Hello,

We build end-of-line packing cells for makers of pipe fittings and hardware. We need a column palletizing robot with a foam vacuum gripper, about 60 a year. It is a mid-priced product: customers compare prices, but a stopped line costs them more.

The heaviest boxes are 600 × 400 mm and weigh 100 kg; six a minute is enough. At 25 kg we need ten a minute. Boxes of 300 × 200 mm, up to 10 kg, also come and may run slower. Boxes are 150 to 300 mm high. Stacks reach 1.6 m, including the 144 mm pallet, and a box must pass over a finished stack.

Box centres lie 1.1 to 1.8 m from the column's axis, up to 150° to either side of the conveyor. Placing should repeat within 3 mm.

The robot must work under a 3.5 m ceiling, stand on a 1.35 m square and weigh at most 1.4 t with its floor plate, so that our customers' trucks can set it down. The halls are full of cardboard dust, and the robots run two shifts.

A power cut or a loss of air must not drop a box. If a drive runs away at full load and speed, its axis must still be caught at the end of its range.

Our cabinet supplies 400 V three-phase. Its cables end in heavy-duty plugs, size 24 B with 24 poles for power and size 16 B with 72 poles for signals. Air comes at 6 bar through a 12 mm hose. The wrist needs an ISO 9409-1-80-6-M8 face for our other grippers.

We make the robots in our own welding and machining shop. Our laser cuts flat sheet only, and our mill is too small for long weldments, so that work goes outside.

Regards,
Head of engineering, packing cells

## Design

**1. Turn the stack into axis travel**

A 300 mm box carried over a 1.6 m stack puts the suction face at 1.9 m. The lowest box top is at 144 + 150 = 294 mm. I give the face 145 to 1,945 mm, a lift of 1,800 mm. A box stays level, so slew, lift, elbow and wrist suffice.

**2. Reach with two swinging arms**

A sliding beam could also cover 1.1 to 1.8 m. Drawn in, it would stick out 0.7 m farther behind and would need another long guide in the dust. I choose two level arms of 1,080 and 920 mm. Together they reach 2,000 mm, so at 1.8 m the elbow is still bent by 52°; arms of 1.8 m in all would stand straight there and lose control in the radial direction. At 1.1 m the elbow bends 114°, inside its range of −125° to +135°.

The inner arm is a 200 × 100 × 6 mm tube. A 150 × 50 × 5 mm keel under its root raises the second moment of area from 5.8 to 13.2 million mm⁴.

**3. Fold the column, and leave its middle free**

A bought tube would need its openings milled, because the laser takes only flat sheet. Two shells, cut flat and folded from 8 mm S235, make a 300 mm square column. With 100 kg at 2 m and the carriage at the top, the column's bending lowers the wrist by 1.96 kN m × 2.25 m × 2 m / EI = 0.33 mm.

A solid-shaft gearbox on the slew axis would block the cables. Instead a 20-tooth pinion walks round a fixed 130-tooth ring of module 4, and the lines rise through a 96 mm sleeve. Payload and arms tilt the joint with about 4.3 kN m (masses estimated). On the crossed rollers' 297 mm circle that is 2 × 4.3 / 0.297 = 29 kN, and 0.44 of the 8.6 kN weight above adds 4 kN, against 281 kN static.

Slew inertia is about 790 kg m². The planned cycle speeds it up at 1.4 rad/s², which needs 1,100 N m; the drive peaks at 2,000 N m and is rated 6.4 × 162.5 × 0.92 = 950 N m.

**4. Lift by rack, without a counterweight**

A ball screw with 20 mm lead would turn at 2,820 rpm for 940 mm/s. A 40 mm screw over 2.3 m whirls well below that, near 1,800 rpm even with both ends clamped. A hardened rack of module 3 has no such limit.

A counterweight for the arms and half the load would add about 310 kg to roughly 1,255 kg and break the 1.4 t limit. The motor therefore carries everything: 359 kg × 9.81 = 3.5 kN. It gives 16.7 × 10 × 0.96 / 0.036 = 4.45 kN, falling to 3.6 kN at full speed. That barely covers the weight, so friction and speeding up draw on the 10 kN peak. Its brake holds 25 × 10 / 0.036 = 6.9 kN.

Four size 35 blocks stand 440 mm apart in height. About 4 kN m of tilt puts 4.5 kN on each, and the slew's peak torque, across rails 240 mm apart, at most 2,000 / 0.24 / 2 = 4.2 kN more. Each is rated at 49.5 kN. Bellows and side covers shield the rails from dust, and one nipple feeds the blocks and the rack's felt wheel.

**5. Spend precision at the elbow**

A planetary box with 3 arcmin of play would move the wrist 0.8 mm; a cycloidal reducer with 1 arcmin moves it 0.27 mm. With 100 kg the controller has to keep the load under 5 m/s² sideways. The elbow then needs 148 kg m² × 5 / 0.92 = 800 N m. The motor peaks at 1,400 N m, and the reducer is rated at 1,078 N m.

The wrist has a 50:1 planetary box with the ISO face. A 100 kg box at 5 m/s² tilts it with 500 N × 0.61 m, and the gripper adds a little: about 340 N m against 530 N m.

**6. Divide the vacuum**

One open chamber would lose its vacuum beside a small box. The foam therefore has 18 cells, each with a valve that shuts at 45 l/min. With every cell open, each gets only 700 / 18 = 39 l/min, so the valves stay open until a box covers some of them.

At 60 kPa a cell holds 250 N and all of them 4.49 kN. At a friction of 0.5, 100 kg needs 100 × (9.81 + 2.5) + 500 / 0.5 = 2.23 kN, a factor of 2. A centred 300 × 200 mm box covers at least four cells, or 1 kN; 10 kg needs 0.22 kN.

The ejector sucks when its valves have no current. A flap shuts if the air fails.

**7. Catch a runaway axis**

- **Slew:** 790 kg m² at 110°/s carries 1,460 J. A pin under the column pushes a slider into a cellular spring that takes 1,550 J at 50 kN.
- **Elbow:** 577 J meets a 650 J buffer.
- **Lift:** 840 kg, rotor included, at 940 mm/s brings 371 J, and falling through the buffer's 40 mm adds 141 J. The buffer is rated at 500 J.
- **Wrist:** it has no hard stop. Its drive watches the absolute encoder.

These sums hold with the motor's torque off. At each end of the lift a first sensor, 180 mm before the end of the stroke, checks that the carriage slows down, and a second cuts the drive 2 mm past it; slew and elbow have no such switch.

**8. Lead the lines past four moving joints**

Thirteen lines are clamped in the base and again higher up in the column, and twist between the clamps. Nine go on through a closed chain to the carriage. Conduits arch over elbow and wrist. The last one ends on a collar that lags the wrist by up to 40°, which keeps it beside the outer arm.

**Making 60 a year**

- Plates, covers and ribs: laser-cut S235. Edges that a hand meets are broken.
- Column shells, gripper sides and gripper covers: laser-cut and folded. The gripper's sides are 6 mm thick because they carry the load.
- Drum and pedestal: laser-cut strip, rolled.
- Arms, keel and ducts: sawn box tube. The arm tubes are coped for the turned S355 cups and hub.
- Rail and rack pads: bright bar, welded on, then milled with a shoulder that aligns the bought rails and rack.
- Pinions: 16MnCr5, hobbed and case-hardened. Ring gear: 42CrMo4, hobbed.
- Suction plate: milled 6061. Lid and conduit plates: laser-cut 5052, anodised.
- Base, column and arms: welded and stress-relieved, then their seats are milled on an outside gantry mill.
- Bought: motors, gearboxes, bearing, rails, rack, bellows, chain, ejector, buffers and fittings.

**Assembly and service**

1. Bolt the base to the floor plate. Fit the slew stop, sockets and bearing. Dial the ring gear, screw it down, then ream and dowel it.
2. Add hub, turntable and column. Lower the slew drive in and set its mesh with the jack screw.
3. Screw on rack and rails, switches and buffers, then the carriage. Set the lift pinion's mesh by the motor plate's slots and dowel the plate.
4. Fit the elbow reducer from below and its motor from above, then the outer arm, wrist drive and gripper.
5. Hang the chain, pull in and clamp the lines, and close the covers.

The drum's cover opens the way to the stop and the lower clamp, and the column's hatch to the upper one. A 5 mm pin sets the zero of slew, elbow and wrist.

**Check against the brief**

- 100 kg payload: met by the drives and by the grip on a tight 600 × 400 mm box. Porous board holds less. The robot may lift 100 kg only once the vacuum switch reports 60 kPa. The switch can't see a leaking cell whose valve has shut, so pull tests must also show which boards hold.
- Six a minute at 100 kg: planned cycle 7.8 s with a slew of 70°, and longer with a wider one; to be tested.
- Ten a minute at 25 kg: the drives should allow 12 on short lifts; to be tested. Missed for a bottom layer placed over a finished stack: from the planned pick height, 1.05 + 1.5 m with a 300 mm box and 1.2 + 0.75 m back empty take 4.8 s at 0.94 m/s. Speeding up and slowing down four times at 2.5 m/s² adds 1.5 s, and grip and release 0.4 s. The average over a whole pallet has to be worked out, and the lift made faster if that falls short.
- Small boxes: grip met only if the valves of up to 14 open cells shut. Each then gets at most 700 / 14 = 50 l/min against 45, and less as the vacuum builds, so this has to be worked out from the ejector's flow curve. How long the pick must dwell is to be tested.
- 1.6 m stack: met, with 45 mm under a 300 mm box.
- 1.1 to 1.8 m: met; 935 mm to 2,000 mm on the worse side.
- 150° each way: met only with the elbow bent onward, away from the conveyor; the slew then stays under 130°. Bent the other way it would need 174° to 200°, and it has 170°. Changing sides straightens the arms to 2 m.
- 3 mm: to be tested. Play alone is 0.46 mm in the slew mesh, 0.27 mm in its gearbox and 0.27 mm at the elbow, 1.0 mm at the box's centre. The wrist's 5 arcmin add 0.5 mm at a large box's corners.
- 3.5 m ceiling: met; the elbow conduit reaches about 3.15 m.
- 1.35 m square: met, 1.1 × 1.2 m.
- 1.4 t: met on an estimate of 1.13 t; adding up the links gives about 1.26 t. To be weighed. The trucks can't pick it up yet: the floor plate needs fork pockets.
- Dust and two shifts: the guides are covered, but a gap of 30 mm stays open between side covers and column and needs brush strips. The life of guides and gears has to be worked out, then tested.
- Power cut: met as long as the air supply lasts. Loss of air: met only for a box that covers every cell and leaks little. Missed for small boxes: the valves of the open cells leak 2 l/min each, so the grip is gone within seconds. An air tank behind a non-return valve must keep the ejector sucking until the robot has set the box down. A pressure switch ahead of that valve must start the set-down, since the vacuum switch notices only once the tank is empty; after a power cut a backup supply must drive the robot. Tank and backup have to be sized, and the backup takes room in the cabinet.
- Runaway: missed. Slew and elbow are caught only if their torque is off at contact: a motor still pushing at its peak adds 2,000 N m × 0.34 rad = 690 J at the slew and about 260 J at the elbow, more than the springs have left. The lift's lower buffer faces 512 J against 500 J. The wrist has no stop. Slew and elbow need switches that cut their drives and drop their brakes before contact, as the slew's spring has only 90 J to spare on an estimated inertia; the 130° and 114° in use leave room for them. The cable chain is full, so the elbow's switch must share a cable that already runs there. The lift needs a larger lower buffer, which may take up some of the 149 mm of travel below the lowest box top. Its cut-off switches trip only 8 mm ahead of the lower buffer and 3 mm ahead of the upper, so the motor may still push at contact: that counts in sizing the one and checking the other. The wrist needs a stop that trails along, as its range is a full turn; it has to be sized too.
- Cabinet plugs, air and wrist face: met, with 23 of 24 power poles and 49 of 72 signal poles used, a 12 mm hose fitting and an ISO 9409-1-80-6-M8 flange.
- Shop: laser limit met; the long weldments depend on an outside mill.
- Middle price: not costed; bought parts, shop hours and outside milling must be added up before release.

One more weak spot is the slew stop's pin. At 50 kN × 142 mm its 64 mm root sees 276 MPa, close to the 295 MPa yield of S355 in such thick bar. It should be inspected after any hard stop. It must be turned from quenched and tempered 42CrMo4, which yields at 550 MPa in that thickness.

The model below has none of these changes yet. The tank with its backup supply, the catching of all four axes, the stronger pin and the fork pockets hold up its release; the vacuum limit belongs to the control program and must be set, and the boards tested, before the first heavy box.

design.py (build123d, millimetres) builds the pieces and their assembly, and ends with product, the parts list, where each made piece names the folder of its shop programs. Its other words: bodies: what moves as one, the first standing still; joins: how the copies of a body hold; joints: a tree, each at 0 in the pose drawn; loops: pins that close a linkage; couples: gears, screws, belts and cables; springs: their two ends; cables: drawn only; order: each copy with the way it comes from, and how far; show: about six seconds of the product at work; stands: false if it is held, hung or bolted down; mounted: what a wall, door or bench holds; slings: cloth or cord fast to two bodies; carries: the load of its use; yearly: how many are made in a year; spec: the ratings, loads, sizes and flows of such a product; drives: what moves each axis; tools: tool points with their payload; tolerances: datums, sizes and fits that matter, by piece. Part 1 of 5:

FILE: design.py
"""Four-axis column palletizing robot with a foam vacuum gripper: slew, lift, elbow, wrist."""

import math
from typing import NamedTuple

from build123d import *


# ---- Axes
ELBOW_REACH = 1080
REACH = 2000
LIFT_DOWN, LIFT_UP = 1650, 150  # all that the column leaves beside the carriage and two folded bellows
SLEW_RANGE, WRIST_RANGE = 170, 180
ELBOW_RANGE = (-125, 135)  # shorter on the cable chain's side, where a carton of 600 x 400 must pass
MASTER_D = 5  # one pin sets the zero of slew, elbow and wrist: it drops through a reamed hole in one link into one in the next
SLEW_MASTER, ELBOW_MASTER, WRIST_MASTER = (220, 0), (125, 0), (20, 75.5)

# ---- Fits and threads
PILOT_PLAY, PLATE_PLAY = 0.04, 0.13  # off the diameter of a spigot or journal: in a finished bore, and in one that two plates share
LEAD_IN = 1
EDGE_BREAK, THIN_EDGE_BREAK = 0.5, 0.3  # on cut edges that a hand meets, where the plate or sheet is too long to tumble
PITCH = {3: 0.5, 4: 0.7, 5: 0.8, 6: 1, 8: 1.25, 10: 1.5, 12: 1.75, 16: 2, 18: 1, 20: 2.5}  # M18 is the sensors' fine thread
CORE = {3: 2.5, 4: 3.3, 5: 4.2, 6: 5, 8: 6.8, 10: 8.5, 12: 10.2, 16: 14, 18: 17, 20: 17.5}
CLEAR = {3: 3.2, 4: 4.5, 5: 5.5, 6: 6.6, 8: 9, 10: 11, 12: 13.5, 16: 17.5, 20: 22}
SINK = {8: (15, 8.5), 12: (20, 13), 16: (26, 16.5)}  # counterbores for ISO 4762 heads

# ---- Base
FLOOR_W, FLOOR_L, FLOOR_T, FLOOR_R = 1100, 1200, 25, 30
ANCHOR_EDGE = 60
FLANGE_D, FLANGE_T, FLANGE_CIRCLE = 960, 15, 860
FLANGE_BORE = 340
DRUM_D, DRUM_T, DRUM_H = 770, 5, 270  # it ends 5 mm under the column's foot, too close for a finger
PORT_W, PORT_H, PORT_Z = 55, 80, 215  # a plugged opening, through which the ring gear is greased and its backlash is gauged
PANEL_W, PANEL_T, PANEL_Y = 260, 8, 353
SERVICE_ANGLE, SERVICE_ARC, SERVICE_Z, SERVICE_H, SERVICE_R = 155, 74, 130, 200, 15  # the drum's opening to the stop and the harness
DRUM_COVER_ARC, DRUM_COVER_H, DRUM_COVER_SCREWS = 80, 240, (36, 220)  # its screws are so many degrees and mm apart
SOCKET_X, SOCKET_Z = (-45, 45), 105  # power, signals
SOCKET_CUTOUTS, SOCKET_SCREWS = ((35, 112), (35, 86)), ((32, 130), (32, 103))  # bulkhead housings size 24 B and 16 B
AIR_INLET, EARTH_STUDS = (-105, 84), [(105, 60), (105, 110)]
BULKHEAD_D = 22  # push-in bulkhead fitting for a 12 mm hose
PEDESTAL_D, PEDESTAL_T, PEDESTAL_H, PEDESTAL_GAP = 400, 10, 175, 40  # the gap, in degrees, lets the harness in
BASE_RIB_T, BASE_RIB_ANGLES = 10, (0, 60, 270, 315)
BASE_RIB = [(12, 0), (175, 0), (175, 25), (90, 90), (35, PEDESTAL_H), (12, PEDESTAL_H), (0, PEDESTAL_H - 12), (0, 12)]
BASE_Z = FLOOR_T + FLANGE_T

# ---- Slew stop
# Half a degree past either end of the range, a pin under the column meets a slider between two cellular springs.
# 790 kg m2 at 110 degrees a second bring 1460 J; a spring takes 1550 J in 105 mm, and then pushes with 50 kN.
STOP_RADIUS, STOP_PIN_D, STOP_PIN_L, STOP_TIP_D, STOP_TIP_L = 305, 64, 155, 40, 30
STOP_FLANGE_D, STOP_FLANGE_T, STOP_CIRCLE, STOP_PIN_WAY = 120, 20, 94, 64.5
STOP_BAR_D, STOP_BAR_X, STOP_BAR_Z, STOP_BAR_PLAY, STOP_BAR_END = 40, -262, 82, 0.4, 3
SLIDER_X, SLIDER_Z, SLIDER_T = (-65, 55), (-80, 88), 60  # from the bar's axis
SLEW_BUFFER_D, SLEW_BUFFER_BORE, SLEW_BUFFER_L, SLEW_BUFFER_SQUEEZE, SLEW_BUFFER_STROKE = 110, 42, 150, 2, 105
STOP_RIB_T, STOP_RIB_OUT, STOP_RIB_H, STOP_BRACE_T, STOP_BRACE_X = 25, 50, 139, 12, -176
STOP_RIB_Y = SLIDER_T / 2 + SLEW_BUFFER_L - SLEW_BUFFER_SQUEEZE

# ---- Slew joint
SEAT_D, SEAT_BORE, SEAT_T, SEAT_RECESS = 490, 316, 30, 8
BEARING_BORE, BEARING_D, BEARING_B = 210, 380, 40
BEARING_SEAT_D = BEARING_D + 0.16  # E7: the ring gear is dialled true before its screws are tightened
BEARING_ROLLERS, BEARING_ROLLER_D = 297.3, 16
BEARING_INNER_CIRCLE, BEARING_OUTER_CIRCLE, BEARING_SCREWS = 240, 350, 16
BEARING_GROOVE, BEARING_FEED_D = (4, 1), 3  # the grease groove round the outer ring, and its two holes to the rollers
GREASE_WAY_D, GREASE_WAY_R, GREASE_FLUTE_D, GREASE_FLUTE_R, GREASE_FLUTE_L = 4, 195, 8, 193, 16  # up through the seat, and on in the ring gear's bore
SLEW_MODULE, RING_TEETH, SLEW_TEETH = 4, 130, 20
# The dowel's hole is reamed through the gear into the seat once the gear is dialled and screwed down; here each has it at the nominal place
RING_T, RING_CIRCLE, RING_SCREWS, RING_DOWEL_ANGLE = 39.5, 440, 12, 60
BACKLASH = 0.03  # off each wheel's teeth
SLEW_MESH_SLOT, JACK_Z = 0.8, 12  # a jack screw slides the gearbox this far in its seat, to set the mesh
GEARBOX_FACE_D, GEARBOX_FACE_DEPTH, FOOT_SEAT_D, FOOT_RECESS = 200, 1, 502, 1.5  # the foot's two faces that are cut after welding
SLEW_CENTRES = SLEW_MODULE * (RING_TEETH + SLEW_TEETH) / 2
HUB_D, HUB_T, HUB_PILOT, HUB_BORE, HUB_SPIGOT = 276, 15, 160, 110, 10
TURNTABLE_D, TURNTABLE_T = 500, 24.5
FOOT_CIRCLE, FOOT_ANGLES = 450, (-78, -63, -12, 8, 28, 69)  # mirrored; the bolts lie between the gussets
FOOT_DOWEL, FOOT_DOWEL_D = (160, -160), 12
SLEEVE_BORE, SLEEVE_L, SLEEVE_FLANGE_D, SLEEVE_FLANGE_T, SLEEVE_CIRCLE = 96, 90, 150, 8, 134
PINION_W, PINION_BORE, PINION_STANDOFF = 44, 40, 54
KEY_W, KEY_TOP, KEY_R = 12, 23.3, 0.5  # DIN 6885 on a 40 mm shaft
END_WASHER_D, END_WASHER_T = 52, 6
SEAT_Z = BASE_Z + PEDESTAL_H
BEARING_Z = SEAT_Z + SEAT_T - SEAT_RECESS
TURNTABLE_Z = BEARING_Z + BEARING_B + HUB_T

# ---- Column
FOOT_D, FOOT_T = 780, 25
COLUMN_W, COLUMN_H, COLUMN_Y = 300, 2690, 30
COLUMN_T, COLUMN_BEND = 8, 12  # two folded shells in place of a tube, so that the laser cuts its openings
COLUMN_Z = TURNTABLE_Z + TURNTABLE_T + FOOT_T - FOOT_RECESS
COLUMN_TOP = COLUMN_Z + COLUMN_H
COLUMN_FRONT = COLUMN_Y - COLUMN_W / 2
GUSSET_T, GUSSET_SPAN = 12, 240
GUSSET = [(12, 0), (92, 0), (92, 20), (16, 540), (0, 540), (0, 12)]
GUSSET_EYES, GUSSET_EYE_D = [(48, 75), (42, 185)], 26
TOP_PLATE_T, TOP_PLATE_BORE, TOP_PLATE_PLAY = 12, 150, 0.1
CAP_T, CAP_SCREWS = 8, 220
HATCH_Y, HATCH_Z, HATCH_W, HATCH_H, HATCH_SCREWS = 88, 2045, 130, 170, (100, 125)
HATCH_OPENING = (76, 130)
WINDOW_Y, WINDOW_Z, WINDOW_W, WINDOW_H = 82, 552, 62, 204
WINDOW_FRAME, WINDOW_SCREWS = (104, 244), (86, 220)
COVER_T = 2
HAND_HOLE_Y, HAND_HOLE_Z, HAND_HOLE_D = 95, 1795, 70
REAR_HOLE_X, REAR_HOLE_Z, CABLE_HOLE_D = -70, 830, 40

# ---- Lift stops
LIFT_BUFFER, BUFFER_THREAD, BUFFER_STUD_L, BUFFER_PLATE_T = (63, 100), 12, 25, 3  # diameter and height
BUFFER_X, BUFFER_OUT = -10, 42
BRACKET_W, BRACKET_T, BRACKET_L = 70, 50, 75
BUFFER_SEAT_Z = (COLUMN_Z + BRACKET_T, COLUMN_TOP - BRACKET_T)
STRIKER_L, STRIKER_T, STRIKER_Z = 78, 25, (-290, 260)  # on the carriage's back; they meet the buffers 10 and 5 mm past the stroke
# Each end has two sensors, clear of the pinion's track. The first checks that the carriage slows down, which takes 177 mm; the second cuts the drive.
SWITCH_X, SWITCH_OUT, SWITCH_BEFORE, SWITCH_BEYOND = -65, 16, 180, 2

# ---- Lift: profile rails size 35 and a rack of module 3
RAIL_SPAN, RAIL_L, RAIL_Z = 240, 2450, 460
RAIL_W, RAIL_H, RAIL_WAIST, RAIL_PITCH = 34, 29, 25, 80
BLOCK_W, BLOCK_L, BLOCK_STEEL, BLOCK_TOP, BLOCK_GAP, BLOCK_SCREWS, BLOCK_SPAN = 70, 112.4, 80, 55, 7.5, 50, 440
PAD_H, PAD_SHOULDER = 35, 5
RAIL_PAD_L, RAIL_PAD_W, RAIL_PAD_LEDGE = 2400, 45, 10
LIFT_MODULE, LIFT_TEETH, FELT_TEETH, RACK_TEETH = 3, 24, 17, 212
TOOTH_PITCH = math.pi * LIFT_MODULE
RACK_L, RACK_W, RACK_BACK, RACK_SCREW_X, RACK_SCREW_PITCH = RACK_TEETH * TOOTH_PITCH, 29, 26, 17, 125
RACK_X = LIFT_MODULE * LIFT_TEETH / 2
RACK_PAD_L, RACK_PAD_W, RACK_PAD_LEDGE, RACK_SCREWS = 1998, 30, 10, 16
# The dowels' holes are reamed through rack and pad once the rack is screwed on; here each has them at the nominal place
RACK_DOWEL_D, RACK_DOWELS = 8, 1936
RACK_BELOW, FELT_ABOVE = 182, 12  # teeth from the pinion down to the rack's end, and up to the felt wheel
FELT_X, FELT_W = RACK_X - LIFT_MODULE * FELT_TEETH / 2, 25
RAIL_Y = COLUMN_FRONT - PAD_H

# ---- Carriage
CARRIAGE_W, CARRIAGE_H, CARRIAGE_T, CARRIAGE_Z = 340, 580, 25, 2440
BLOCK_SEAT, BLOCK_SEAT_EDGE, PINION_WAY = 1, (RAIL_SPAN - BLOCK_W - 1) / 2, 100
CARRIAGE_BACK = RAIL_Y - BLOCK_TOP + BLOCK_SEAT
CARRIAGE_FRONT = CARRIAGE_BACK - CARRIAGE_T
DRIVE_DROP = 140
DRIVE_Z = CARRIAGE_Z - DRIVE_DROP
MOTOR_PLATE_W, MOTOR_PLATE_H, MOTOR_PLATE_T, MOTOR_PLATE_SCREWS = 336, 150, 12, (240, 80)
MESH_SLOT, MESH_DOWEL_D, BOLT_HEAD_WAY = 16, 8, 25
DOG_W, DOG_H, DOG_L, DOG_BAR, DOG_EAR, DOG_SCREWS = 15, 500, 69, 20, (28, 12), 530
SWITCH_Z = [CARRIAGE_Z + way * (stroke + DOG_H / 2 + past) for way, stroke in ((-1, LIFT_DOWN), (1, LIFT_UP)) for past in (-SWITCH_BEFORE, SWITCH_BEYOND)]
DISTRIBUTOR_AT, DISTRIBUTOR_SCREWS = (-30, 228), 45
DISTRIBUTOR, DISTRIBUTOR_OUTLETS, BLOCK_PORT_Z = (30, 58, 20), (-6, -14), 43  # it shares the nipple's grease among the four blocks and the felt wheel
OIL_INLET = (40, 230)
OIL_TUBE_D, OIL_ELBOW_H, OIL_ELBOW_L = 4, 12, 18.5  # push-in elbow M6
SIDE_COVER_W, SIDE_COVER_H, SIDE_COVER_UP, SIDE_COVER_SCREWS = 84, 536, 12, 170
BELLOWS_W, BELLOWS_DEPTH, BELLOWS_Y, FABRIC = 340, 137, -125, 3
FOLDS, FOLD_FLANK = 48, 28  # 2688 mm of cloth, of which the longest span, on the squeezed buffer, takes 74%
BELLOWS_FRAME_W, BELLOWS_FRAME_T, BELLOWS_LIP, BELLOWS_SCREWS = 24, 4, 16, 300
BELLOWS_PLATE_T, BELLOWS_PLATE_WAY, BELLOWS_PLATE_SCREWS = 4, 76, 120
CARRIAGE_ENDS = (CARRIAGE_Z - CARRIAGE_H / 2 - BELLOWS_PLATE_T, CARRIAGE_Z + CARRIAGE_H / 2 + BELLOWS_PLATE_T)

# ---- Cable chain
LINK_PITCH, LINK_W, LINK_H, LINK_WALL, LINK_PIN, LINK_PLAY = 50, 110, 42, 4, 12, 0.2
LINK_BEND, LINK_LIMITS = 20, (26, 8)  # degrees in the loop; most forward and back
LINKS_DOWN, LINKS_UP, END_LINK_L = 4, 18, 55
CHAIN_X, CHAIN_Y, CHAIN_Z = -355, -20, 1740
LINK_ANGLES = [0] * LINKS_DOWN + list(range(-LINK_BEND, -180, -LINK_BEND)) + [-180] * LINKS_UP
PIVOTS = [Vector(CHAIN_X, CHAIN_Y, CHAIN_Z)]
for link_angle in LINK_ANGLES:
    PIVOTS.append(PIVOTS[-1] + Vector(0, 0, -LINK_PITCH).rotate(Axis.X, link_angle))
DUCT_W, DUCT_H, DUCT_T, DUCT_END, DUCT_ABOVE = 60, 50, 3, -425, 105
DUCT_SLOT_L, DUCT_SLOT_W, DUCT_SLOT_R, DUCT_SLOT_END = 160, 46, 8, 14
DUCT_WAY = (DUCT_W - 2 * DUCT_T, DUCT_H - 2 * DUCT_T, 6)
DUCT_GROMMET_HOLE = (DUCT_WAY[0] - 4, DUCT_WAY[1] - 4, 6)
DUCT_FLANGE, DUCT_FLANGE_T, DUCT_SCREWS = (104, 64, 5), 6, (84, 36)
END_LINK_BACK, END_LINK_GRIP = 13, (16, 28)  # the wall that takes the screws, and where the strain relief lies
HANGER_W, HANGER_H, HANGER_T, HANGER_SCREWS, END_LINK_SCREW = 120, 60, 3, 60, 40
HANGER_FLARE = (25, 40)
DUCT_OFFSET = DUCT_W / 2 - 2 * DUCT_T - LINK_H / 2 - HANGER_T / 2
FIXED_DUCT = Vector(-COLUMN_W / 2, PIVOTS[0].Y - DUCT_OFFSET, PIVOTS[0].Z + DUCT_ABOVE)

# ---- Inner arm and elbow
INNER_W, INNER_H, ARM_T, INNER_Z = 200, 100, 6, 2535
INNER_L = ELBOW_REACH + CARRIAGE_FRONT  # from the carriage to the elbow axis
MOVING_DUCT = Vector(-INNER_W / 2, PIVOTS[-1].Y + DUCT_OFFSET, PIVOTS[-1].Z + DUCT_ABOVE)
KEEL_W, KEEL_H, KEEL_T, KEEL_L, KEEL_MITRE = 150, 50, 5, 546, 50
KEEL_END = Plane((KEEL_L, 0, 0), (0, 1, 0), Vector(1, 0, 0).rotate(Axis.Y, KEEL_MITRE))
KEEL_CAP, KEEL_CAP_T = (145, 70, 10), 3
ROOT_RIB, ROOT_RIB_T, ROOT_RIB_SPANS = [(8, 0), (80, 0), (80, 5), (6, 35), (0, 35), (0, 8)], 8, (164, 116)
CUP_D, CUP_H, CUP_WALL, CUP_FLOOR, CUP_Z = 280, 135, 10, 50, 2455
CUP_POCKET, GREASE_CIRCLE = 27, 164
MOTOR_FACE_D, REDUCER_FACE_D, WRIST_FACE_D, FACE_STEP = 190, 238, 144, 1  # these faces are cut after welding
DRAIN_D, CUP_DRAINS, HUB_DRAINS, WRIST_DRAINS = 4.5, 252, 210, 158  # the open cups' drain holes, on these circles
O_RING_CORD, O_RING_GROOVE = 2.5, (3.3, 2)  # squeezed by a fifth
ELBOW_HUB_D, ELBOW_HUB_H, ELBOW_HUB_WALL, OUTER_BOTTOM = 260, 150, 12, 2282
# The reducer's two pilots alone centre cup and hub: its dowels clock them in radial slots, as at the wrist.
ELBOW_WEB_T, ELBOW_WEB_BORE, ELBOW_REGISTER, ELBOW_DOWEL_D, ELBOW_DOWEL_ANGLE = 25, 50, 4, 8, 180
# The dog meets a buffer half a degree past the range. 148 kg m2 at 160 degrees a second bring 577 J; a buffer takes 650 J in 32 mm,
# at 41 kN, and so the arm stands after 10 degrees, before the gripper reaches the cable chain.
STOP_W, STOP_L, STOP_H, ELBOW_STOP_RADIUS = 120, 50, 70, 170  # the dog spans the tube, and so loads its side walls
SMALL_BUFFER, ELBOW_BUFFER_Z, ELBOW_OVERRUN, STOP_BLOCK_BACK = (63, 80), 38, 0.5, 258
CONDUIT_Y = (-728, -1488, -1728, -2180)
CONDUIT_PLATE_W, CONDUIT_PLATE_T, CONDUIT_PLATE_SCREWS, CONDUIT_WAY = 95, 5, 76, 72
LARGE_CONDUIT, SMALL_CONDUIT = (54.5, 50, 42), (42.5, 40, 33)  # outside, fitting's thread, fitting's bore
FITTING_H, FITTING_FOOT_H, ELBOW_ARCH_Z, WRIST_ARCH = 55, 8, 2970, (-1900, 2682)
ELBOW_LEAD_Y, WRIST_LEAD_Y = -857, -1808
LIFT_LEAD_Y = -400

# ---- Cycloidal reducer size 110
RV_D, RV_FLANGE_T, RV_PILOT_D, RV_PILOT_H, RV_BODY_D, RV_BODY_H = 244, 22, 182, 25, 208, 60
RV_OUTPUT_D, RV_OUTPUT_DROP, RV_CASE_CIRCLE, RV_OUTPUT_CIRCLE, RV_CRANK_CIRCLE = 170, 67, 222, 110, 90
RV_JOURNAL, RV_BEARING_B, RV_BEARING_Z, RV_DISC_T, RV_DISC_Z, RV_THROW = 140, 15, (-52, -3), 15, (-36, -19), 1.5
RV_SPUR_Z, RV_SPUR_T, RV_INPUT_D, RV_RATIO = 14, 8, 34, 111
ELBOW_WEB = CUP_Z - RV_OUTPUT_DROP - OUTER_BOTTOM

# ---- Outer arm and wrist
OUTER_W, OUTER_H, OUTER_TOP = 150, 75, 2395
OUTER_RIB_T, OUTER_RIB_SPAN = 8, 112
OUTER_RIB = [(0, 0), (0, -36), (300, -30), (560, -5), (560, 0)]
WRIST_CUP_D, WRIST_CUP_H, WRIST_CUP_WALL = 180, 116, 8
WRIST_FLOOR, WRIST_BODY_D, WRIST_BODY_H = 30, 115, 63
WRIST_FLANGE_D, WRIST_FLANGE_T, WRIST_CIRCLE, WRIST_NOSE_D, WRIST_DROP = 148, 24, 135, 122, 44
TOOL_D, TOOL_CIRCLE, TOOL_PILOT, TOOL_DOWEL_D = 100, 80, 50, 8  # ISO 9409-1-80-6-M8
# The spigot alone centres the adapter: the flange's dowel clocks it in a radial slot, which is 1 mm longer at each end.
TOOL_DOWEL_ANGLE, DOWEL_SLOT_PLAY, DOWEL_SLOT_DEPTH, DOWEL_SLOT_LEAD_IN = 30, (2, 0.05), 9, 0.5
ADAPTER_D, ADAPTER_H = 135, 48
ADAPTER_BORE, ADAPTER_PILOT, ADAPTER_SPIGOT, ADAPTER_CIRCLE = 25, 60, 5, 110
# The conduit's end rides on a collar that lags the wrist by up to 40 degrees, and so stays 19 mm beside the outer arm.
COLLAR_D, COLLAR_T, COLLAR_JOURNAL, COLLAR_PLAY, COLLAR_LUG = 170, 12, 126, 0.8, 120
COLLAR_GROOVE = COLLAR_T + 1.2  # the collar's faces stay as the plate is sold
COLLAR_SWING, COLLAR_STOP_R, COLLAR_STOP_D = 40, 80, 10  # a screw's head in a notch of its rim

# ---- Gripper
GRIP_TOP = OUTER_BOTTOM - WRIST_DROP - ADAPTER_H
HOUSING_W, HOUSING_L, HOUSING_H, HOUSING_TOP_T = 200, 250, 300, 8
SIDE_T, SIDE_BEND_R = 6, 8  # the sides carry the load, also sideways
HOUSING_KNEE, HOUSING_ANKLE, HOUSING_FOOT_L, HOUSING_FOOT_W = 120, 25, 130, 32
SIDE_PLUG, SIDE_PLUG_D = (-60, 120), 25
FACE_SETBACK, FACE_FLANGE, FACE_SKIRT, FACE_SCREW_Y, FACE_SCREW_Z, FACE_PLAY = 3, 40, 108, 96, (160, 260), 1
CLINCH_HOLE = 5.4  # for a self-clinching nut M4
FACE_ANGLE = math.degrees(math.atan2((HOUSING_L - HOUSING_FOOT_L) / 2, HOUSING_KNEE - HOUSING_ANKLE))
HOSE_INLET, LEAD_INLET, LEAD_INLET_D = (-45, 150), (-10, 150), 16.5
TAB_W, TAB_L, TAB_Y, TAB_SCREWS = 110, 140, -150, (80, -95)
SPACER_W, SPACER_H, SPACER_SCREWS = 25, 38, (234, 100)
PAD_W, PAD_L, PAD_R = 450, 250, 6
LID_T, SUCTION_T, FOAM_T = 6, 25, 25
GASKET_FREE, GASKET_T, GASKET_RINGS = 1.5, 1, {5: 10, 8: 14}  # the foam is squeezed down to a steel ring round each screw
# Each cell that the carton covers holds 250 N at 60 kPa, and all of them 4.49 kN. At a friction of 0.5, 100 kg need 2.23 kN
# with 2.5 m/s2 upward and 5 m/s2 sideways: a factor of 2. At the slew's full speed it would still be 1.6.
CELL_PITCH, CELLS, CELL = (72, 78), (6, 3), (62, 68, 8)
CELL_VALVE_D, CELL_VALVE_H, LID_SCREW_EDGE = 10, 12, 12  # a valve shuts each cell that the carton leaves open
CHANNEL_W, CHANNEL_DEPTH, VACUUM_PORT_D = 16, 18, 16
EJECTOR_L, EJECTOR_W, EJECTOR_H, EJECTOR_SCREWS, EJECTOR_PORT = 160, 60, 45, (138, 42), -25
EJECTOR_RING, EJECTOR_GROOVE = (20, 2), (2.7, 1.5)  # the O-ring round the vacuum port, squeezed by a quarter
FLAP_W, FLAP_T, FLAP_Z, FLAP_PEG, FLAP_PEG_D = 22, 1.5, 15.5, (-15, 0), 3
BOARD_L, BOARD_W, BOARD_T, BOARD_SCREWS, BOARD_Y, STANDOFF_H = 80, 48, 1.6, (70, 38), 92, 10
HOUSING_Z = GRIP_TOP - HOUSING_H
LID_Z = HOUSING_Z - SPACER_H - LID_T
SUCTION_Z = LID_Z - GASKET_T - SUCTION_T

# ---- Harness
LANE_GAP, DUCT_ROWS, BASE_BEND, DUCT_BEND = 1.6, 18, 70, 48
HARNESS_CLAMP, HARNESS_CLAMP_D, HARNESS_CLAMP_SCREWS = (71, 30, 29), 42, 52  # each half of a pipe clamp DIN 3015-1, size 5
CABLE_STAR_D = 43.5  # the clamp squeezes this rubber insert onto every line
CLAMP_BRACKET_L, CLAMP_BRACKET_SPAN, CLAMP_BRACKET_T, CLAMP_OUT = 128, (-25, 85), 8, 84
BASE_CLAMP_Y, COLUMN_CLAMP_X, COLUMN_CLAMP_Z = 230, -69, 2010  # behind the drum's cover, and behind the column's hatch
BOND_SPAN, BOND_ABOVE, LUG_T, STAR_WASHER_T = 50, 60, 1, 1.6  # the earth points, which are masked against paint


class Lead(NamedTuple):
    """A cable or hose of the harness."""

    d: float
    packed: tuple  # its place in the clamped bundle
    lane: int = None  # its place in the chain


LEADS = {
    "slew motor": Lead(11, (5.5, 13)), "lift motor": Lead(13, (8, -10.5), 1), "elbow motor": Lead(11, (-5, -13), 3), "wrist motor": Lead(8, (2, 0), 4),
    "slew encoder": Lead(7, (-9.5, 13)), "lift encoder": Lead(7, (-14, -8), 0), "elbow encoder": Lead(7, (-7, -2.5), 2), "wrist encoder": Lead(7, (-3, 7), 5),
    "lower switch": Lead(5, (-15, 8.5)), "upper switch": Lead(5, (-10, 4.5)), "gripper control": Lead(7, (-16, 0.5), 7), "air": Lead(12, (13.5, 2.5), 6),
    "earth": Lead(5, (-3, 17), 8),
}
LANES = sorted((lead for lead in LEADS.values() if lead.lane is not None), key=lambda lead: lead.lane)


class Servo(NamedTuple):
    """An AC servo motor: its flange lies on z = 0, and its shaft points down."""

    frame: float
    length: float
    cap: tuple  # the encoder's cap: diameter, height
    pilot: float
    circle: float
    screw: int
    flange: float
    shaft: tuple  # diameter, length
    bearing: tuple  # bore, outside, width
    label: tuple  # the rating plate: width, length, distance from the flange, side
    crown: tuple = ()  # a second step on the cap
    ribs: int = 0  # along each side
    rear: float = 0  # diameter of the brake's housing, where that is round
    end_circle: float = 0  # of the screws in the rear face

    @property
    def brake_z(self):
        return self.length - 6 - 0.3 * self.frame

    @property
    def bearing_z(self):
        return 4, self.brake_z - 4 - self.bearing[2]

    @property
    def centre_hole(self):
        return -self.shaft[1], 2.5 * self.screw - self.shaft[1]  # tapped, DIN 332 D

    @property
    def socket_z(self):
        return self.length - min(0.58 * self.frame, 75), self.length - 15

    @property
    def key(self):
        return (10, 3) if self.shaft[0] > 30 else (6, 2.5)  # DIN 6885: width, and height over the shaft


ARM_MOTOR = Servo(130, 210, (84, 26), 110, 145, 8, 13, (22, 50), (25, 52, 15), (40, 55, 130, 1), crown=(60, 14), ribs=6, end_circle=100)  # slew and elbow
LIFT_MOTOR = Servo(180, 200, (130, 22), 114.3, 200, 12, 18, (35, 65), (40, 80, 18), (40, 50, 105, -1), rear=176, end_circle=154)
WRIST_MOTOR = Servo(80, 140, (78, 25), 70, 90, 6, 9, (19, 35), (20, 47, 14), (36, 60, 85, 1))
RIB_PITCH, RIB_GROOVE, LABEL_T, END_SCREW = 10, (4, 1.5), 0.5, (5, 5)
LIFT_MOTOR_EYE = 55  # from the flange to its lifting eye
SOCKET_OUT, SOCKET_THREAD_L = 8, 8
POWER_PLUG, WRIST_PLUG, SIGNAL_PLUG = (28, 42, 23), (22, 32, 17), (18, 32, 12)  # diameter, length, thread of the coupling nut
ANGLED_PLUGS = (POWER_PLUG, 85, 90), (SIGNAL_PLUG, 40, 60)  # the lift motor's: size, stem, barrel

BOX_FLANGE, BOX_FLANGE_T, BOX_PILOT, BOX_CIRCLE, BOX_NOSE_D, BOX_NOSE_L = 140, 14, 130, 165, 92, 42
BOX_BEARING, BOX_BEARING_Z, BOX_RING, BOX_STAGE_Z = (50, 80, 20), (-38, -8), 54, 22
SLEW_BOX_L, LIFT_BOX_L, LIFT_ADAPTER_Z = 170, 95, 140
BOX_PILOT_L = {"Slew": 20, "Lift": 11}
BOX_HEAD_TURN = {"Slew": 30, "Lift": 0}  # the slew's head stands turned, so that a straight key reaches the flange's screws
SLEW_STAGES, LIFT_STAGES, WRIST_STAGES = (5, 5), (10,), (5, 10)  # ratios, from the output
WRIST_RING, WRIST_STAGE_Z, WRIST_BEARING = 45, -20, (TOOL_D, 116, 16)
STAGE_PITCH, PLANET_W, PLANET_PIN, MESH_GAP = 25, 16, 12, 0.2
CLAMP_SLIT, CLAMP_GRIP, CLAMP_DROP, CLAMP_ACCESS_D = 1.5, 6, 20, 10  # the sun's hub, which clamps the motor's shaft

# ---- Grease nipple, DIN 71412 A
GREASE_NIPPLE_D = 6  # thread, major diameter
GREASE_NIPPLE_DEEP = 5.5  # length of the thread
GREASE_NIPPLE_AF = 7  # hexagon, across flats
GREASE_NIPPLE_BODY = 3  # height of the hexagon
GREASE_NIPPLE_ANGLE = 0  # the head's lean from the thread's axis
GREASE_NIPPLE_Z = 3  # height at which the head's axis leaves the thread's
GREASE_NIPPLE_OUT = 0  # along the head's axis to its foot
GREASE_NIPPLE_HEAD = 6.5  # diameter of the head's bead, which the coupler grips


class Holes(NamedTuple):
    """A pattern of holes that go into a face."""

    face: Plane
    points: list
    d: float
    depth: float
    kind: str = "drilled"  # or "tapped", "reamed"
    blind: bool = False
    sink: tuple = ()  # counterbore: diameter, depth

    @property
    def drilled_depth(self):
        return self.depth + (3 * PITCH[self.d] if self.blind and self.kind == "tapped" else 0)


def polar(radius, angle):
    return radius * math.cos(math.radians(angle)), radius * math.sin(math.radians(angle))


def circle(d, count, start=0):
    return [polar(d / 2, start + 360 * k / count) for k in range(count)]


def grid(dx, dy, nx=2, ny=2, at=(0, 0)):
    return [(at[0] + dx * (i - (nx - 1) / 2), at[1] + dy * (j - (ny - 1) / 2)) for i in range(nx) for j in range(ny)]


def above(z):
    return Plane.XY.offset(z)


def below(z):
    return Plane((0, 0, z), (1, 0, 0), (0, 0, -1))


def facing(way, origin=(0, 0, 0)):
    """An upright face that looks that way; its own y points up."""
    return Plane(origin, Vector(0, 0, 1).cross(Vector(way)), way)


UP, DOWN, LEFT, RIGHT, FRONT, REAR = (0, 0, 1), (0, 0, -1), (-1, 0, 0), (1, 0, 0), (0, -1, 0), (0, 1, 0)

# ---- Hole patterns
FLANGE_ANCHORS = circle(FLANGE_CIRCLE, 4, 45)
FLOOR_ANCHORS = FLANGE_ANCHORS + grid(FLOOR_W - 2 * ANCHOR_EDGE, FLOOR_L - 2 * ANCHOR_EDGE)
FOOT_BOLTS = [polar(FOOT_CIRCLE / 2, b) for a in FOOT_ANGLES for b in (a, 180 - a)]
BOX_BOLTS = circle(BOX_CIRCLE, 4, 45)
BLOCK_PLACES = grid(RAIL_SPAN, BLOCK_SPAN)
BELLOWS_POINTS = grid(BELLOWS_SCREWS, 0, 2, 1, (0, BELLOWS_FRAME_W / 2 - BELLOWS_DEPTH - 3))
BELLOWS_PLATE_POINTS = grid(BELLOWS_PLATE_SCREWS, 0, 2, 1, (0, CARRIAGE_BACK - CARRIAGE_T / 2 - BELLOWS_Y))
LIP_POINTS = grid(BELLOWS_SCREWS, 0, 2, 1, (0, -BELLOWS_DEPTH - BELLOWS_LIP / 2))
LID_POINTS = grid(PAD_W - 2 * LID_SCREW_EDGE, PAD_L / 2 - LID_SCREW_EDGE, 2, 3) + grid(PAD_W / 3, PAD_L - 2 * LID_SCREW_EDGE)
CELL_POINTS = grid(*CELL_PITCH, *CELLS)
LIFT_BOLTS = [(x, y - DRIVE_DROP) for x, y in BOX_BOLTS]
MESH_DOWELS = grid(MOTOR_PLATE_SCREWS[0], 0, 2, 1)
RING_DOWEL = circle(RING_CIRCLE, 1, RING_DOWEL_ANGLE)
CASE_DOWEL, CARRIER_DOWEL = circle(RV_CASE_CIRCLE, 1, ELBOW_DOWEL_ANGLE), circle(RV_OUTPUT_CIRCLE, 1, ELBOW_DOWEL_ANGLE)
DOWEL_SLOTS = {  # the face, and the dowel's circle, angle and diameter
    "Elbow cup": (below(0), RV_CASE_CIRCLE, ELBOW_DOWEL_ANGLE, ELBOW_DOWEL_D),
    "Elbow hub": (above(ELBOW_WEB), RV_OUTPUT_CIRCLE, ELBOW_DOWEL_ANGLE, ELBOW_DOWEL_D),
    "Tool adapter": (above(ADAPTER_H), TOOL_CIRCLE, TOOL_DOWEL_ANGLE, TOOL_DOWEL_D),
}
TAB_POINTS = grid(TAB_SCREWS[0], 0, 2, 1, (0, TAB_SCREWS[1]))
DRUM_COVER_WAYS = [Vector(FRONT).rotate(Axis.Z, k * DRUM_COVER_SCREWS[0]) for k in (-1, 0, 1)]
DRUM_COVER_POINTS = grid(0, DRUM_COVER_SCREWS[1], 1, 2)
# The stop block's two faces, about the elbow's axis: each lies one buffer behind the dog's side at the end of its swing.
BESIDE_DOG = [facing((-side, 0, 0), (side * (STOP_W / 2 + SMALL_BUFFER[1]), -ELBOW_STOP_RADIUS, STOP_H - ELBOW_BUFFER_Z)) for side in (-1, 1)]
BUFFER_FACES = [Plane(Rot(0, 0, end + side * ELBOW_OVERRUN) * face.location) for side, end, face in zip((-1, 1), ELBOW_RANGE, BESIDE_DOG)]
HATCH_AT = (COLUMN_Y - HATCH_Y, HATCH_Z - COLUMN_Z)  # on the column's left wall, seen from outside
WINDOW_AT = (COLUMN_Y - WINDOW_Y, WINDOW_Z - COLUMN_Z)
HAND_HOLE_AT = (COLUMN_Y - HAND_HOLE_Y, HAND_HOLE_Z - COLUMN_Z)
DUCT_WAY_AT = (COLUMN_Y - FIXED_DUCT.Y, FIXED_DUCT.Z - COLUMN_Z)
LEFT_WALL = facing(LEFT).offset(COLUMN_W / 2)
INNER_CONDUIT, INNER_LEAD, INNER_SIDE_LEAD = (CARRIAGE_FRONT - y for y in (CONDUIT_Y[0], ELBOW_LEAD_Y, LIFT_LEAD_Y))  # along the tube
INNER_PLATE_POINTS = grid(CONDUIT_PLATE_SCREWS, CONDUIT_PLATE_SCREWS, at=(INNER_CONDUIT, 0))
INNER_DUCT_WAY = (CARRIAGE_FRONT - MOVING_DUCT.Y, MOVING_DUCT.Z - INNER_Z)
OUTER_CONDUITS, OUTER_LEAD = [-ELBOW_REACH - y for y in CONDUIT_Y[1:3]], -ELBOW_REACH - WRIST_LEAD_Y

HOLES = {
    "Floor plate": [Holes(above(FLOOR_T), circle(FLANGE_CIRCLE, 4), 20, FLOOR_T, "tapped")],
    "Base flange": [Holes(above(FLANGE_T), circle(FLANGE_CIRCLE, 4), CLEAR[20], FLANGE_T)],
    "Drum": [Holes(facing(way.rotate(Axis.Z, SERVICE_ANGLE + 90), (0, 0, SERVICE_Z)).offset(DRUM_D / 2), DRUM_COVER_POINTS, 5, DRUM_T + 0.1, "tapped")
             for way in DRUM_COVER_WAYS],
    "Drum cover": [Holes(facing(way, (0, 0, DRUM_COVER_H / 2)).offset(DRUM_D / 2 + COVER_T), DRUM_COVER_POINTS, CLEAR[5], 2 * COVER_T) for way in DRUM_COVER_WAYS],
    "Socket panel": [Holes(above(PANEL_T), [p for x, screws in zip(SOCKET_X, SOCKET_SCREWS) for p in grid(*screws, at=(x, SOCKET_Z))], 4, PANEL_T, "tapped"),
                     Holes(above(PANEL_T), EARTH_STUDS, 8, PANEL_T, "tapped")],
    "Stop rib": [Holes(facing(LEFT, (-STOP_RIB_OUT, 0, STOP_RIB_T / 2)), [(0, 0)], CLEAR[8], STOP_RIB_OUT - STOP_BAR_D / 2 + 0.5)],
    "Stop bar": [Holes(facing(LEFT, (-STOP_BAR_D / 2, 0, -STOP_RIB_Y - STOP_RIB_T / 2)), [(0, 0)], 8, 18, "tapped", True)],
    "Stop pin": [Holes(above(STOP_FLANGE_T), circle(STOP_CIRCLE, 4, 45), CLEAR[12], STOP_FLANGE_T)],
    "Bearing seat": [Holes(above(SEAT_T - SEAT_RECESS), circle(BEARING_OUTER_CIRCLE, BEARING_SCREWS), 12, SEAT_T - SEAT_RECESS, "tapped"),
                     Holes(above(SEAT_T), circle(RING_CIRCLE, RING_SCREWS, 15), 12, SEAT_T, "tapped"),
                     Holes(above(SEAT_T), RING_DOWEL, FOOT_DOWEL_D, 20, "reamed", True),
                     Holes(facing(FRONT, (0, -SEAT_D / 2, SEAT_T / 2)), [(0, 0)], 6, 8, "tapped", True),  # the nipple faces the drum's port
                     Holes(facing(FRONT, (0, -SEAT_D / 2, SEAT_T / 2)), [(0, 0)], GREASE_WAY_D, SEAT_D / 2 - GREASE_WAY_R + 3, blind=True),
                     Holes(above(SEAT_T), [(0, -GREASE_WAY_R)], GREASE_WAY_D - 0.5, SEAT_T / 2, blind=True)],
    "Ring gear": [Holes(above(RING_T), circle(RING_CIRCLE, RING_SCREWS, 15), CLEAR[12], RING_T, sink=SINK[12]),
                  Holes(above(RING_T), circle(RING_CIRCLE, 4, 30), 8, RING_T, "tapped"),  # for lifting eyes and jacking screws
                  Holes(above(RING_T), RING_DOWEL, FOOT_DOWEL_D, RING_T, "reamed"),
                  Holes(above(RING_T), [SLEW_MASTER], MASTER_D, 12, "reamed", True),
                  Holes(below(0), [(0, GREASE_FLUTE_R)], GREASE_FLUTE_D, GREASE_FLUTE_L, blind=True)],
    "Bearing hub": [Holes(above(HUB_T), circle(BEARING_INNER_CIRCLE, BEARING_SCREWS), CLEAR[12], HUB_T),
                    Holes(above(HUB_T + TURNTABLE_T + HUB_SPIGOT), circle(SLEEVE_CIRCLE, 4, 45), 5, 12, "tapped", True)],
    "Turntable": [Holes(above(TURNTABLE_T), circle(BEARING_INNER_CIRCLE, BEARING_SCREWS), CLEAR[12], TURNTABLE_T, sink=SINK[12]),
                  Holes(above(TURNTABLE_T), FOOT_BOLTS, 16, TURNTABLE_T, "tapped"),
                  Holes(above(TURNTABLE_T), [FOOT_DOWEL], FOOT_DOWEL_D, 18.5, "reamed", True),  # blind, so that the dowel can't drop onto the gear
                  Holes(above(TURNTABLE_T), [SLEW_MASTER], MASTER_D, TURNTABLE_T, "reamed")],
    "Cable sleeve": [Holes(above(SLEEVE_FLANGE_T), circle(SLEEVE_CIRCLE, 4, 45), CLEAR[5], SLEEVE_FLANGE_T)],
    "Column foot": [Holes(above(FOOT_T), FOOT_BOLTS, CLEAR[16], FOOT_T, sink=SINK[16]),
                    Holes(above(FOOT_T), [(x, y + SLEW_CENTRES) for x, y in BOX_BOLTS], 10, FOOT_T, "tapped"),
                    Holes(above(FOOT_T), [(x, y + BELLOWS_Y) for x, y in LIP_POINTS], 4, 11, "tapped", True),
                    Holes(above(FOOT_T), [FOOT_DOWEL], FOOT_DOWEL_D, FOOT_T, "reamed"),
                    Holes(above(FOOT_T), [(x + STOP_RADIUS, y) for x, y in circle(STOP_CIRCLE, 4, 45)], 12, FOOT_T, "tapped"),
                    Holes(above(FOOT_T), [SLEW_MASTER], CLEAR[6], FOOT_T),
                    Holes(facing(REAR, (0, FOOT_D / 2, JACK_Z)), [(0, 0)], 8, FOOT_D / 2 - SLEW_CENTRES - BOX_PILOT / 2, "tapped")],
    "Left column shell": [Holes(LEFT_WALL, grid(*HATCH_SCREWS, at=HATCH_AT), 5, COLUMN_T, "tapped"),
                          Holes(LEFT_WALL, grid(*WINDOW_SCREWS, at=WINDOW_AT), 5, COLUMN_T, "tapped"),
                          Holes(facing(FRONT).offset(COLUMN_W / 2), [(SWITCH_X, z - COLUMN_Z) for z in SWITCH_Z], 18, COLUMN_T, "tapped"),
                          Holes(LEFT_WALL, grid(*DUCT_SCREWS, at=DUCT_WAY_AT), 6, COLUMN_T, "tapped")],
    "Clamp bracket": [Holes(above(CLAMP_BRACKET_T), grid(HARNESS_CLAMP_SCREWS, 0, 2, 1, (CLAMP_OUT, 0)), 6, CLAMP_BRACKET_T, "tapped"),
                      Holes(above(CLAMP_BRACKET_T), grid(BOND_SPAN, 0, 2, 1, (CLAMP_OUT, BOND_ABOVE)), 6, CLAMP_BRACKET_T, "tapped")],
    "Harness clamp": [Holes(above(HARNESS_CLAMP[2]), grid(HARNESS_CLAMP_SCREWS, 0, 2, 1), CLEAR[6], HARNESS_CLAMP[2], sink=(11, 16))],
    "Column cap": [Holes(above(CAP_T), [(x, y + BELLOWS_Y - COLUMN_Y) for x, y in BELLOWS_POINTS], CLEAR[4], CAP_T)],
    "Column top plate": [Holes(above(TOP_PLATE_T), grid(CAP_SCREWS, CAP_SCREWS), 8, TOP_PLATE_T, "tapped")],
    "Buffer bracket": [Holes(above(BRACKET_T), [(BUFFER_OUT, 0)], BUFFER_THREAD, BUFFER_STUD_L + 3, "tapped", True)],
    "Rail pad": [Holes(above(PAD_H), grid(RAIL_PITCH, 0, RAIL_L // RAIL_PITCH, 1), 8, 21, "tapped", True)],
    "Rack pad": [Holes(above(PAD_H), grid(RACK_SCREW_PITCH, 0, RACK_SCREWS, 1, (0, -RACK_SCREW_X)), 8, 18, "tapped", True),
                 Holes(above(PAD_H), grid(RACK_DOWELS, 0, 2, 1, (0, -RACK_SCREW_X)), RACK_DOWEL_D, 22, "reamed", True)],
    "Carriage plate": [Holes(above(CARRIAGE_T), [p for at in BLOCK_PLACES for p in grid(BLOCK_SCREWS, BLOCK_SCREWS, at=at)], CLEAR[8], CARRIAGE_T, sink=SINK[8]),
                       Holes(above(CARRIAGE_T), grid(*MOTOR_PLATE_SCREWS, at=(0, -DRIVE_DROP)), 10, CARRIAGE_T, "tapped"),
                       Holes(above(CARRIAGE_T), grid(0, DISTRIBUTOR_SCREWS, 1, 2, DISTRIBUTOR_AT), CLEAR[6], CARRIAGE_T),
                       Holes(above(CARRIAGE_T), [(FELT_X, FELT_ABOVE * TOOTH_PITCH - DRIVE_DROP)], 10, CARRIAGE_T, "tapped"),
                       Holes(above(CARRIAGE_T), [OIL_INLET], 6, CARRIAGE_T, "tapped"),
                       Holes(below(0), grid(0, DOG_SCREWS, 1, 2, (SWITCH_X, 0)), 6, 15, "tapped", True),
                       Holes(above(CARRIAGE_T), [(x, y - DRIVE_DROP) for x, y in MESH_DOWELS], MESH_DOWEL_D, CARRIAGE_T, "reamed")],
    "Carriage ends": [Holes(Plane((0, s * CARRIAGE_H / 2, CARRIAGE_T / 2), RIGHT, (0, s, 0)), grid(BELLOWS_PLATE_SCREWS, 0, 2, 1), 6, 14, "tapped", True) for s in (-1, 1)],
    "Carriage sides": [Holes(Plane((s * CARRIAGE_W / 2, SIDE_COVER_UP, CARRIAGE_T / 2), REAR, (s, 0, 0)), grid(SIDE_COVER_SCREWS, 0, 2, 1), 5, 11, "tapped", True) for s in (-1, 1)],
    # The dowels' holes are reamed through both plates once the mesh is set; here each plate has them at the nominal place
    "Motor plate": [Holes(below(0), BOX_BOLTS, CLEAR[10], MOTOR_PLATE_T), Holes(above(MOTOR_PLATE_T), MESH_DOWELS, MESH_DOWEL_D, MOTOR_PLATE_T, "reamed")],
    "Switch dog": [Holes(facing(REAR, (0, DOG_EAR[1], DOG_W / 2)), grid(DOG_SCREWS, 0, 2, 1), CLEAR[6], DOG_EAR[1])],
    "Grease distributor": [Holes(above(0), grid(0, DISTRIBUTOR_SCREWS, 1, 2), 6, DISTRIBUTOR[2], "tapped")],
    "Inner arm tube": [Holes(above(INNER_H / 2), INNER_PLATE_POINTS, 5, ARM_T, "tapped"),
                       Holes(below(-INNER_H / 2), INNER_PLATE_POINTS, CORE[5], ARM_T),  # these vent the keel
                       Holes(facing(FRONT).offset(INNER_W / 2), grid(*DUCT_SCREWS, at=INNER_DUCT_WAY), 6, ARM_T, "tapped"),
                       Holes(below(-INNER_H / 2), grid(0, BOND_SPAN, 1, 2, (INNER_CONDUIT, 0)), 6, ARM_T, "tapped")],
    "Elbow cup": [Holes(above(CUP_FLOOR + FACE_STEP), circle(RV_CASE_CIRCLE, 12, 15), CLEAR[10], CUP_FLOOR + FACE_STEP),
                  Holes(above(CUP_FLOOR), circle(ARM_MOTOR.circle, 4, 45), ARM_MOTOR.screw, 14, "tapped", True),  # blind, over the grease
                  Holes(above(CUP_FLOOR), circle(GREASE_CIRCLE, 2), 6, CUP_FLOOR - CUP_POCKET, "tapped"),  # grease in and out
                  Holes(below(FACE_STEP), [ELBOW_MASTER], MASTER_D, CUP_FLOOR, "reamed"),
                  Holes(below(FACE_STEP), circle(CUP_DRAINS, 4, 30), DRAIN_D, CUP_FLOOR)],
    "Stop block": [Holes(face, [(0, 0)], BUFFER_THREAD, BUFFER_STUD_L + 3, "tapped", True) for face in BUFFER_FACES],
    "Elbow hub": [Holes(below(ELBOW_WEB - ELBOW_WEB_T), circle(RV_OUTPUT_CIRCLE, 9), CLEAR[12], ELBOW_WEB_T),
                  Holes(below(0), circle(ELBOW_HUB_D - ELBOW_HUB_WALL, 4, 45), 4, 10, "tapped", True),
                  Holes(above(ELBOW_HUB_H), [ELBOW_MASTER], MASTER_D, 12, "reamed", True),
                  Holes(below(ELBOW_WEB - ELBOW_WEB_T), circle(HUB_DRAINS, 4, 45), DRAIN_D, ELBOW_WEB_T + ELBOW_REGISTER)],
    "Outer arm tube": [Holes(above(OUTER_H / 2), [p for x in OUTER_CONDUITS for p in grid(CONDUIT_PLATE_SCREWS, CONDUIT_PLATE_SCREWS, at=(x, 0))], 5, ARM_T, "tapped"),
                       Holes(below(-OUTER_H / 2), [(OUTER_CONDUITS[0], -BOND_SPAN / 2)], 6, ARM_T, "tapped")],
    "Wrist cup": [Holes(below(0), circle(WRIST_CIRCLE, 12, 15), 6, 14, "tapped", True),
                  Holes(below(FACE_STEP), [(WRIST_MASTER[0], -WRIST_MASTER[1])], MASTER_D, WRIST_FLOOR - FACE_STEP, "reamed"),
                  Holes(below(FACE_STEP), circle(WRIST_DRAINS, 4, 30), DRAIN_D, WRIST_FLOOR - FACE_STEP)],
    "Tool adapter": [Holes(below(0), circle(TOOL_CIRCLE, 6), CLEAR[8], ADAPTER_H, sink=(SINK[8][0], 28)),
                     Holes(below(0), circle(ADAPTER_CIRCLE, 6, 30), 8, 20, "tapped", True),
                     Holes(below(0), circle(ADAPTER_CIRCLE, 1), TOOL_DOWEL_D, 15, "reamed", True)],  # the gripper fits one way only
    "Conduit collar": [Holes(above(COLLAR_T), TAB_POINTS, 6, COLLAR_T, "tapped")],
    "Gripper top": [Holes(above(HOUSING_TOP_T), [(0, COLLAR_STOP_R)], 6, HOUSING_TOP_T, "tapped"),
                    Holes(below(0), grid(*BOARD_SCREWS, at=(0, -BOARD_Y)), 3, HOUSING_TOP_T, "tapped"),
                    Holes(above(HOUSING_TOP_T), circle(ADAPTER_CIRCLE, 1), TOOL_DOWEL_D, HOUSING_TOP_T, "reamed"),
                    Holes(above(HOUSING_TOP_T), [WRIST_MASTER], MASTER_D, 5, "reamed", True)],
    "Gripper side": [Holes(below(0), grid(*SPACER_SCREWS)[2:], CLEAR[8], SIDE_T),
                     Holes(facing(RIGHT, (HOUSING_W / 2, 0, 0)), [(s * FACE_SCREW_Y, z) for s in (-1, 1) for z in FACE_SCREW_Z], CLEAR[4], SIDE_T)],

    "Gripper cover": [Holes(facing((s, 0, 0), (s * (HOUSING_W / 2 - SIDE_T), -FACE_SCREW_Y, 0)), [(0, z) for z in FACE_SCREW_Z], CLINCH_HOLE, COVER_T) for s in (-1, 1)],
    "Spacer": [Holes(above(SPACER_H), grid(0, SPACER_SCREWS[1], 1, 2), CLEAR[8], SPACER_H)],
    "Suction plate": [Holes(above(SUCTION_T), LID_POINTS, 5, 12, "tapped", True),
                      Holes(above(SUCTION_T), grid(*EJECTOR_SCREWS), 5, 12, "tapped", True),
                      Holes(above(SUCTION_T), grid(*SPACER_SCREWS), 8, 18, "tapped", True),
                      Holes(below(0), CELL_POINTS, 6, SUCTION_T - CHANNEL_DEPTH, "tapped")],
    "Slew bearing outer ring": [Holes(above(BEARING_B), circle(BEARING_OUTER_CIRCLE, BEARING_SCREWS), 14, BEARING_B, sink=SINK[12])],
    "Slew bearing inner ring": [Holes(above(BEARING_B), circle(BEARING_INNER_CIRCLE, BEARING_SCREWS), 12, BEARING_B, "tapped")],
    "Rail": [Holes(above(RAIL_H), grid(RAIL_PITCH, 0, RAIL_L // RAIL_PITCH, 1), CLEAR[8], RAIL_H, sink=(14, 12))],
    "Rail block": [Holes(above(BLOCK_TOP), grid(BLOCK_SCREWS, BLOCK_SCREWS), 8, 12, "tapped"),
                   Holes(facing(RIGHT, (BLOCK_L / 2, 0, BLOCK_PORT_Z)), [(0, 0)], 6, 8, "tapped")],  # its grease port
    "Rack": [Holes(above(RACK_W), grid(RACK_SCREW_PITCH, 0, RACK_SCREWS, 1, (0, -RACK_SCREW_X)), CLEAR[8], RACK_W, sink=(14, 9)),
             Holes(above(RACK_W), grid(RACK_DOWELS, 0, 2, 1, (0, -RACK_SCREW_X)), RACK_DOWEL_D, RACK_W, "reamed")],
    "Reducer case": [Holes(above(0), circle(RV_CASE_CIRCLE, 12, 15), 10, RV_FLANGE_T, "tapped"), Holes(above(0), CASE_DOWEL, ELBOW_DOWEL_D, 12, "reamed")],
    "Reducer carrier": [Holes(below(-RV_OUTPUT_DROP), circle(RV_OUTPUT_CIRCLE, 9), 12, 19, "tapped"), Holes(below(-RV_OUTPUT_DROP), CARRIER_DOWEL, ELBOW_DOWEL_D, 12, "reamed")],
    "Gearbox shaft": [Holes(below(2 - PINION_STANDOFF - PINION_W), [(0, 0)], 12, 28, "tapped")],
    "Slew gearbox case": [Holes(above(BOX_FLANGE_T), circle(BOX_CIRCLE, 4, 45 - BOX_HEAD_TURN["Slew"]), CLEAR[10], BOX_FLANGE_T),
                          Holes(above(SLEW_BOX_L), circle(ARM_MOTOR.circle, 4, 45), ARM_MOTOR.screw, 16, "tapped")],
    "Lift gearbox case": [Holes(below(0), BOX_BOLTS, 10, BOX_FLANGE_T, "tapped")],
    "Lift gearbox adapter": [Holes(above(LIFT_ADAPTER_Z), circle(LIFT_MOTOR.circle, 4, 45), LIFT_MOTOR.screw, LIFT_MOTOR.flange, "tapped")],
    "Wrist gearbox case": [Holes(below(-WRIST_FLANGE_T), circle(WRIST_CIRCLE, 12, 15), CLEAR[6], WRIST_FLANGE_T),
                           Holes(above(WRIST_BODY_H), circle(WRIST_MOTOR.circle, 4, 45), WRIST_MOTOR.screw, 14, "tapped")],
    "Wrist gearbox flange": [Holes(below(-WRIST_DROP), circle(TOOL_CIRCLE, 6), 8, 13, "tapped"),
                             Holes(below(-WRIST_DROP), circle(TOOL_CIRCLE, 1, -TOOL_DOWEL_ANGLE), TOOL_DOWEL_D, 10, "reamed"),
                             Holes(below(-WRIST_DROP), [(0, 0)], TOOL_PILOT, 6)],
}
INPUTS = {"Slew": (ARM_MOTOR, SLEW_BOX_L), "Lift": (LIFT_MOTOR, LIFT_ADAPTER_Z), "Wrist": (WRIST_MOTOR, WRIST_BODY_H)}  # each gearbox's motor, and where its flange lies
CLAMPS = {name: facing(RIGHT, (CLAMP_GRIP, -m.shaft[0] / 2 - 4.5, face - CLAMP_DROP)) for name, (m, face) in INPUTS.items()}
HOLES["Wrist cup"].append(Holes(CLAMPS["Wrist"].offset(WRIST_CUP_D / 2 - CLAMP_GRIP), [(0, 0)], CLAMP_ACCESS_D, 2 * WRIST_CUP_WALL))  # the key's way to the motor's clamp
HOLES |= {f"{name} gearbox sun": [Holes(seat.offset(20), [(0, 0)], CLEAR[5], 20 + CLAMP_GRIP, sink=(9, 20)),
                                  Holes(seat.offset(-CLAMP_GRIP - CLAMP_SLIT / 2), [(0, 0)], 5, 16, "tapped")] for name, seat in CLAMPS.items()}

# ---- Half sections of the turned pieces: (diameter, z), or (diameter, z, chamfer)
HUB_TOP = HUB_T + TURNTABLE_T + HUB_SPIGOT
MOTOR_RING_D, REDUCER_RING_D = (pilot + 2 * O_RING_GROOVE[0] for pilot in (ARM_MOTOR.pilot, RV_PILOT_D))
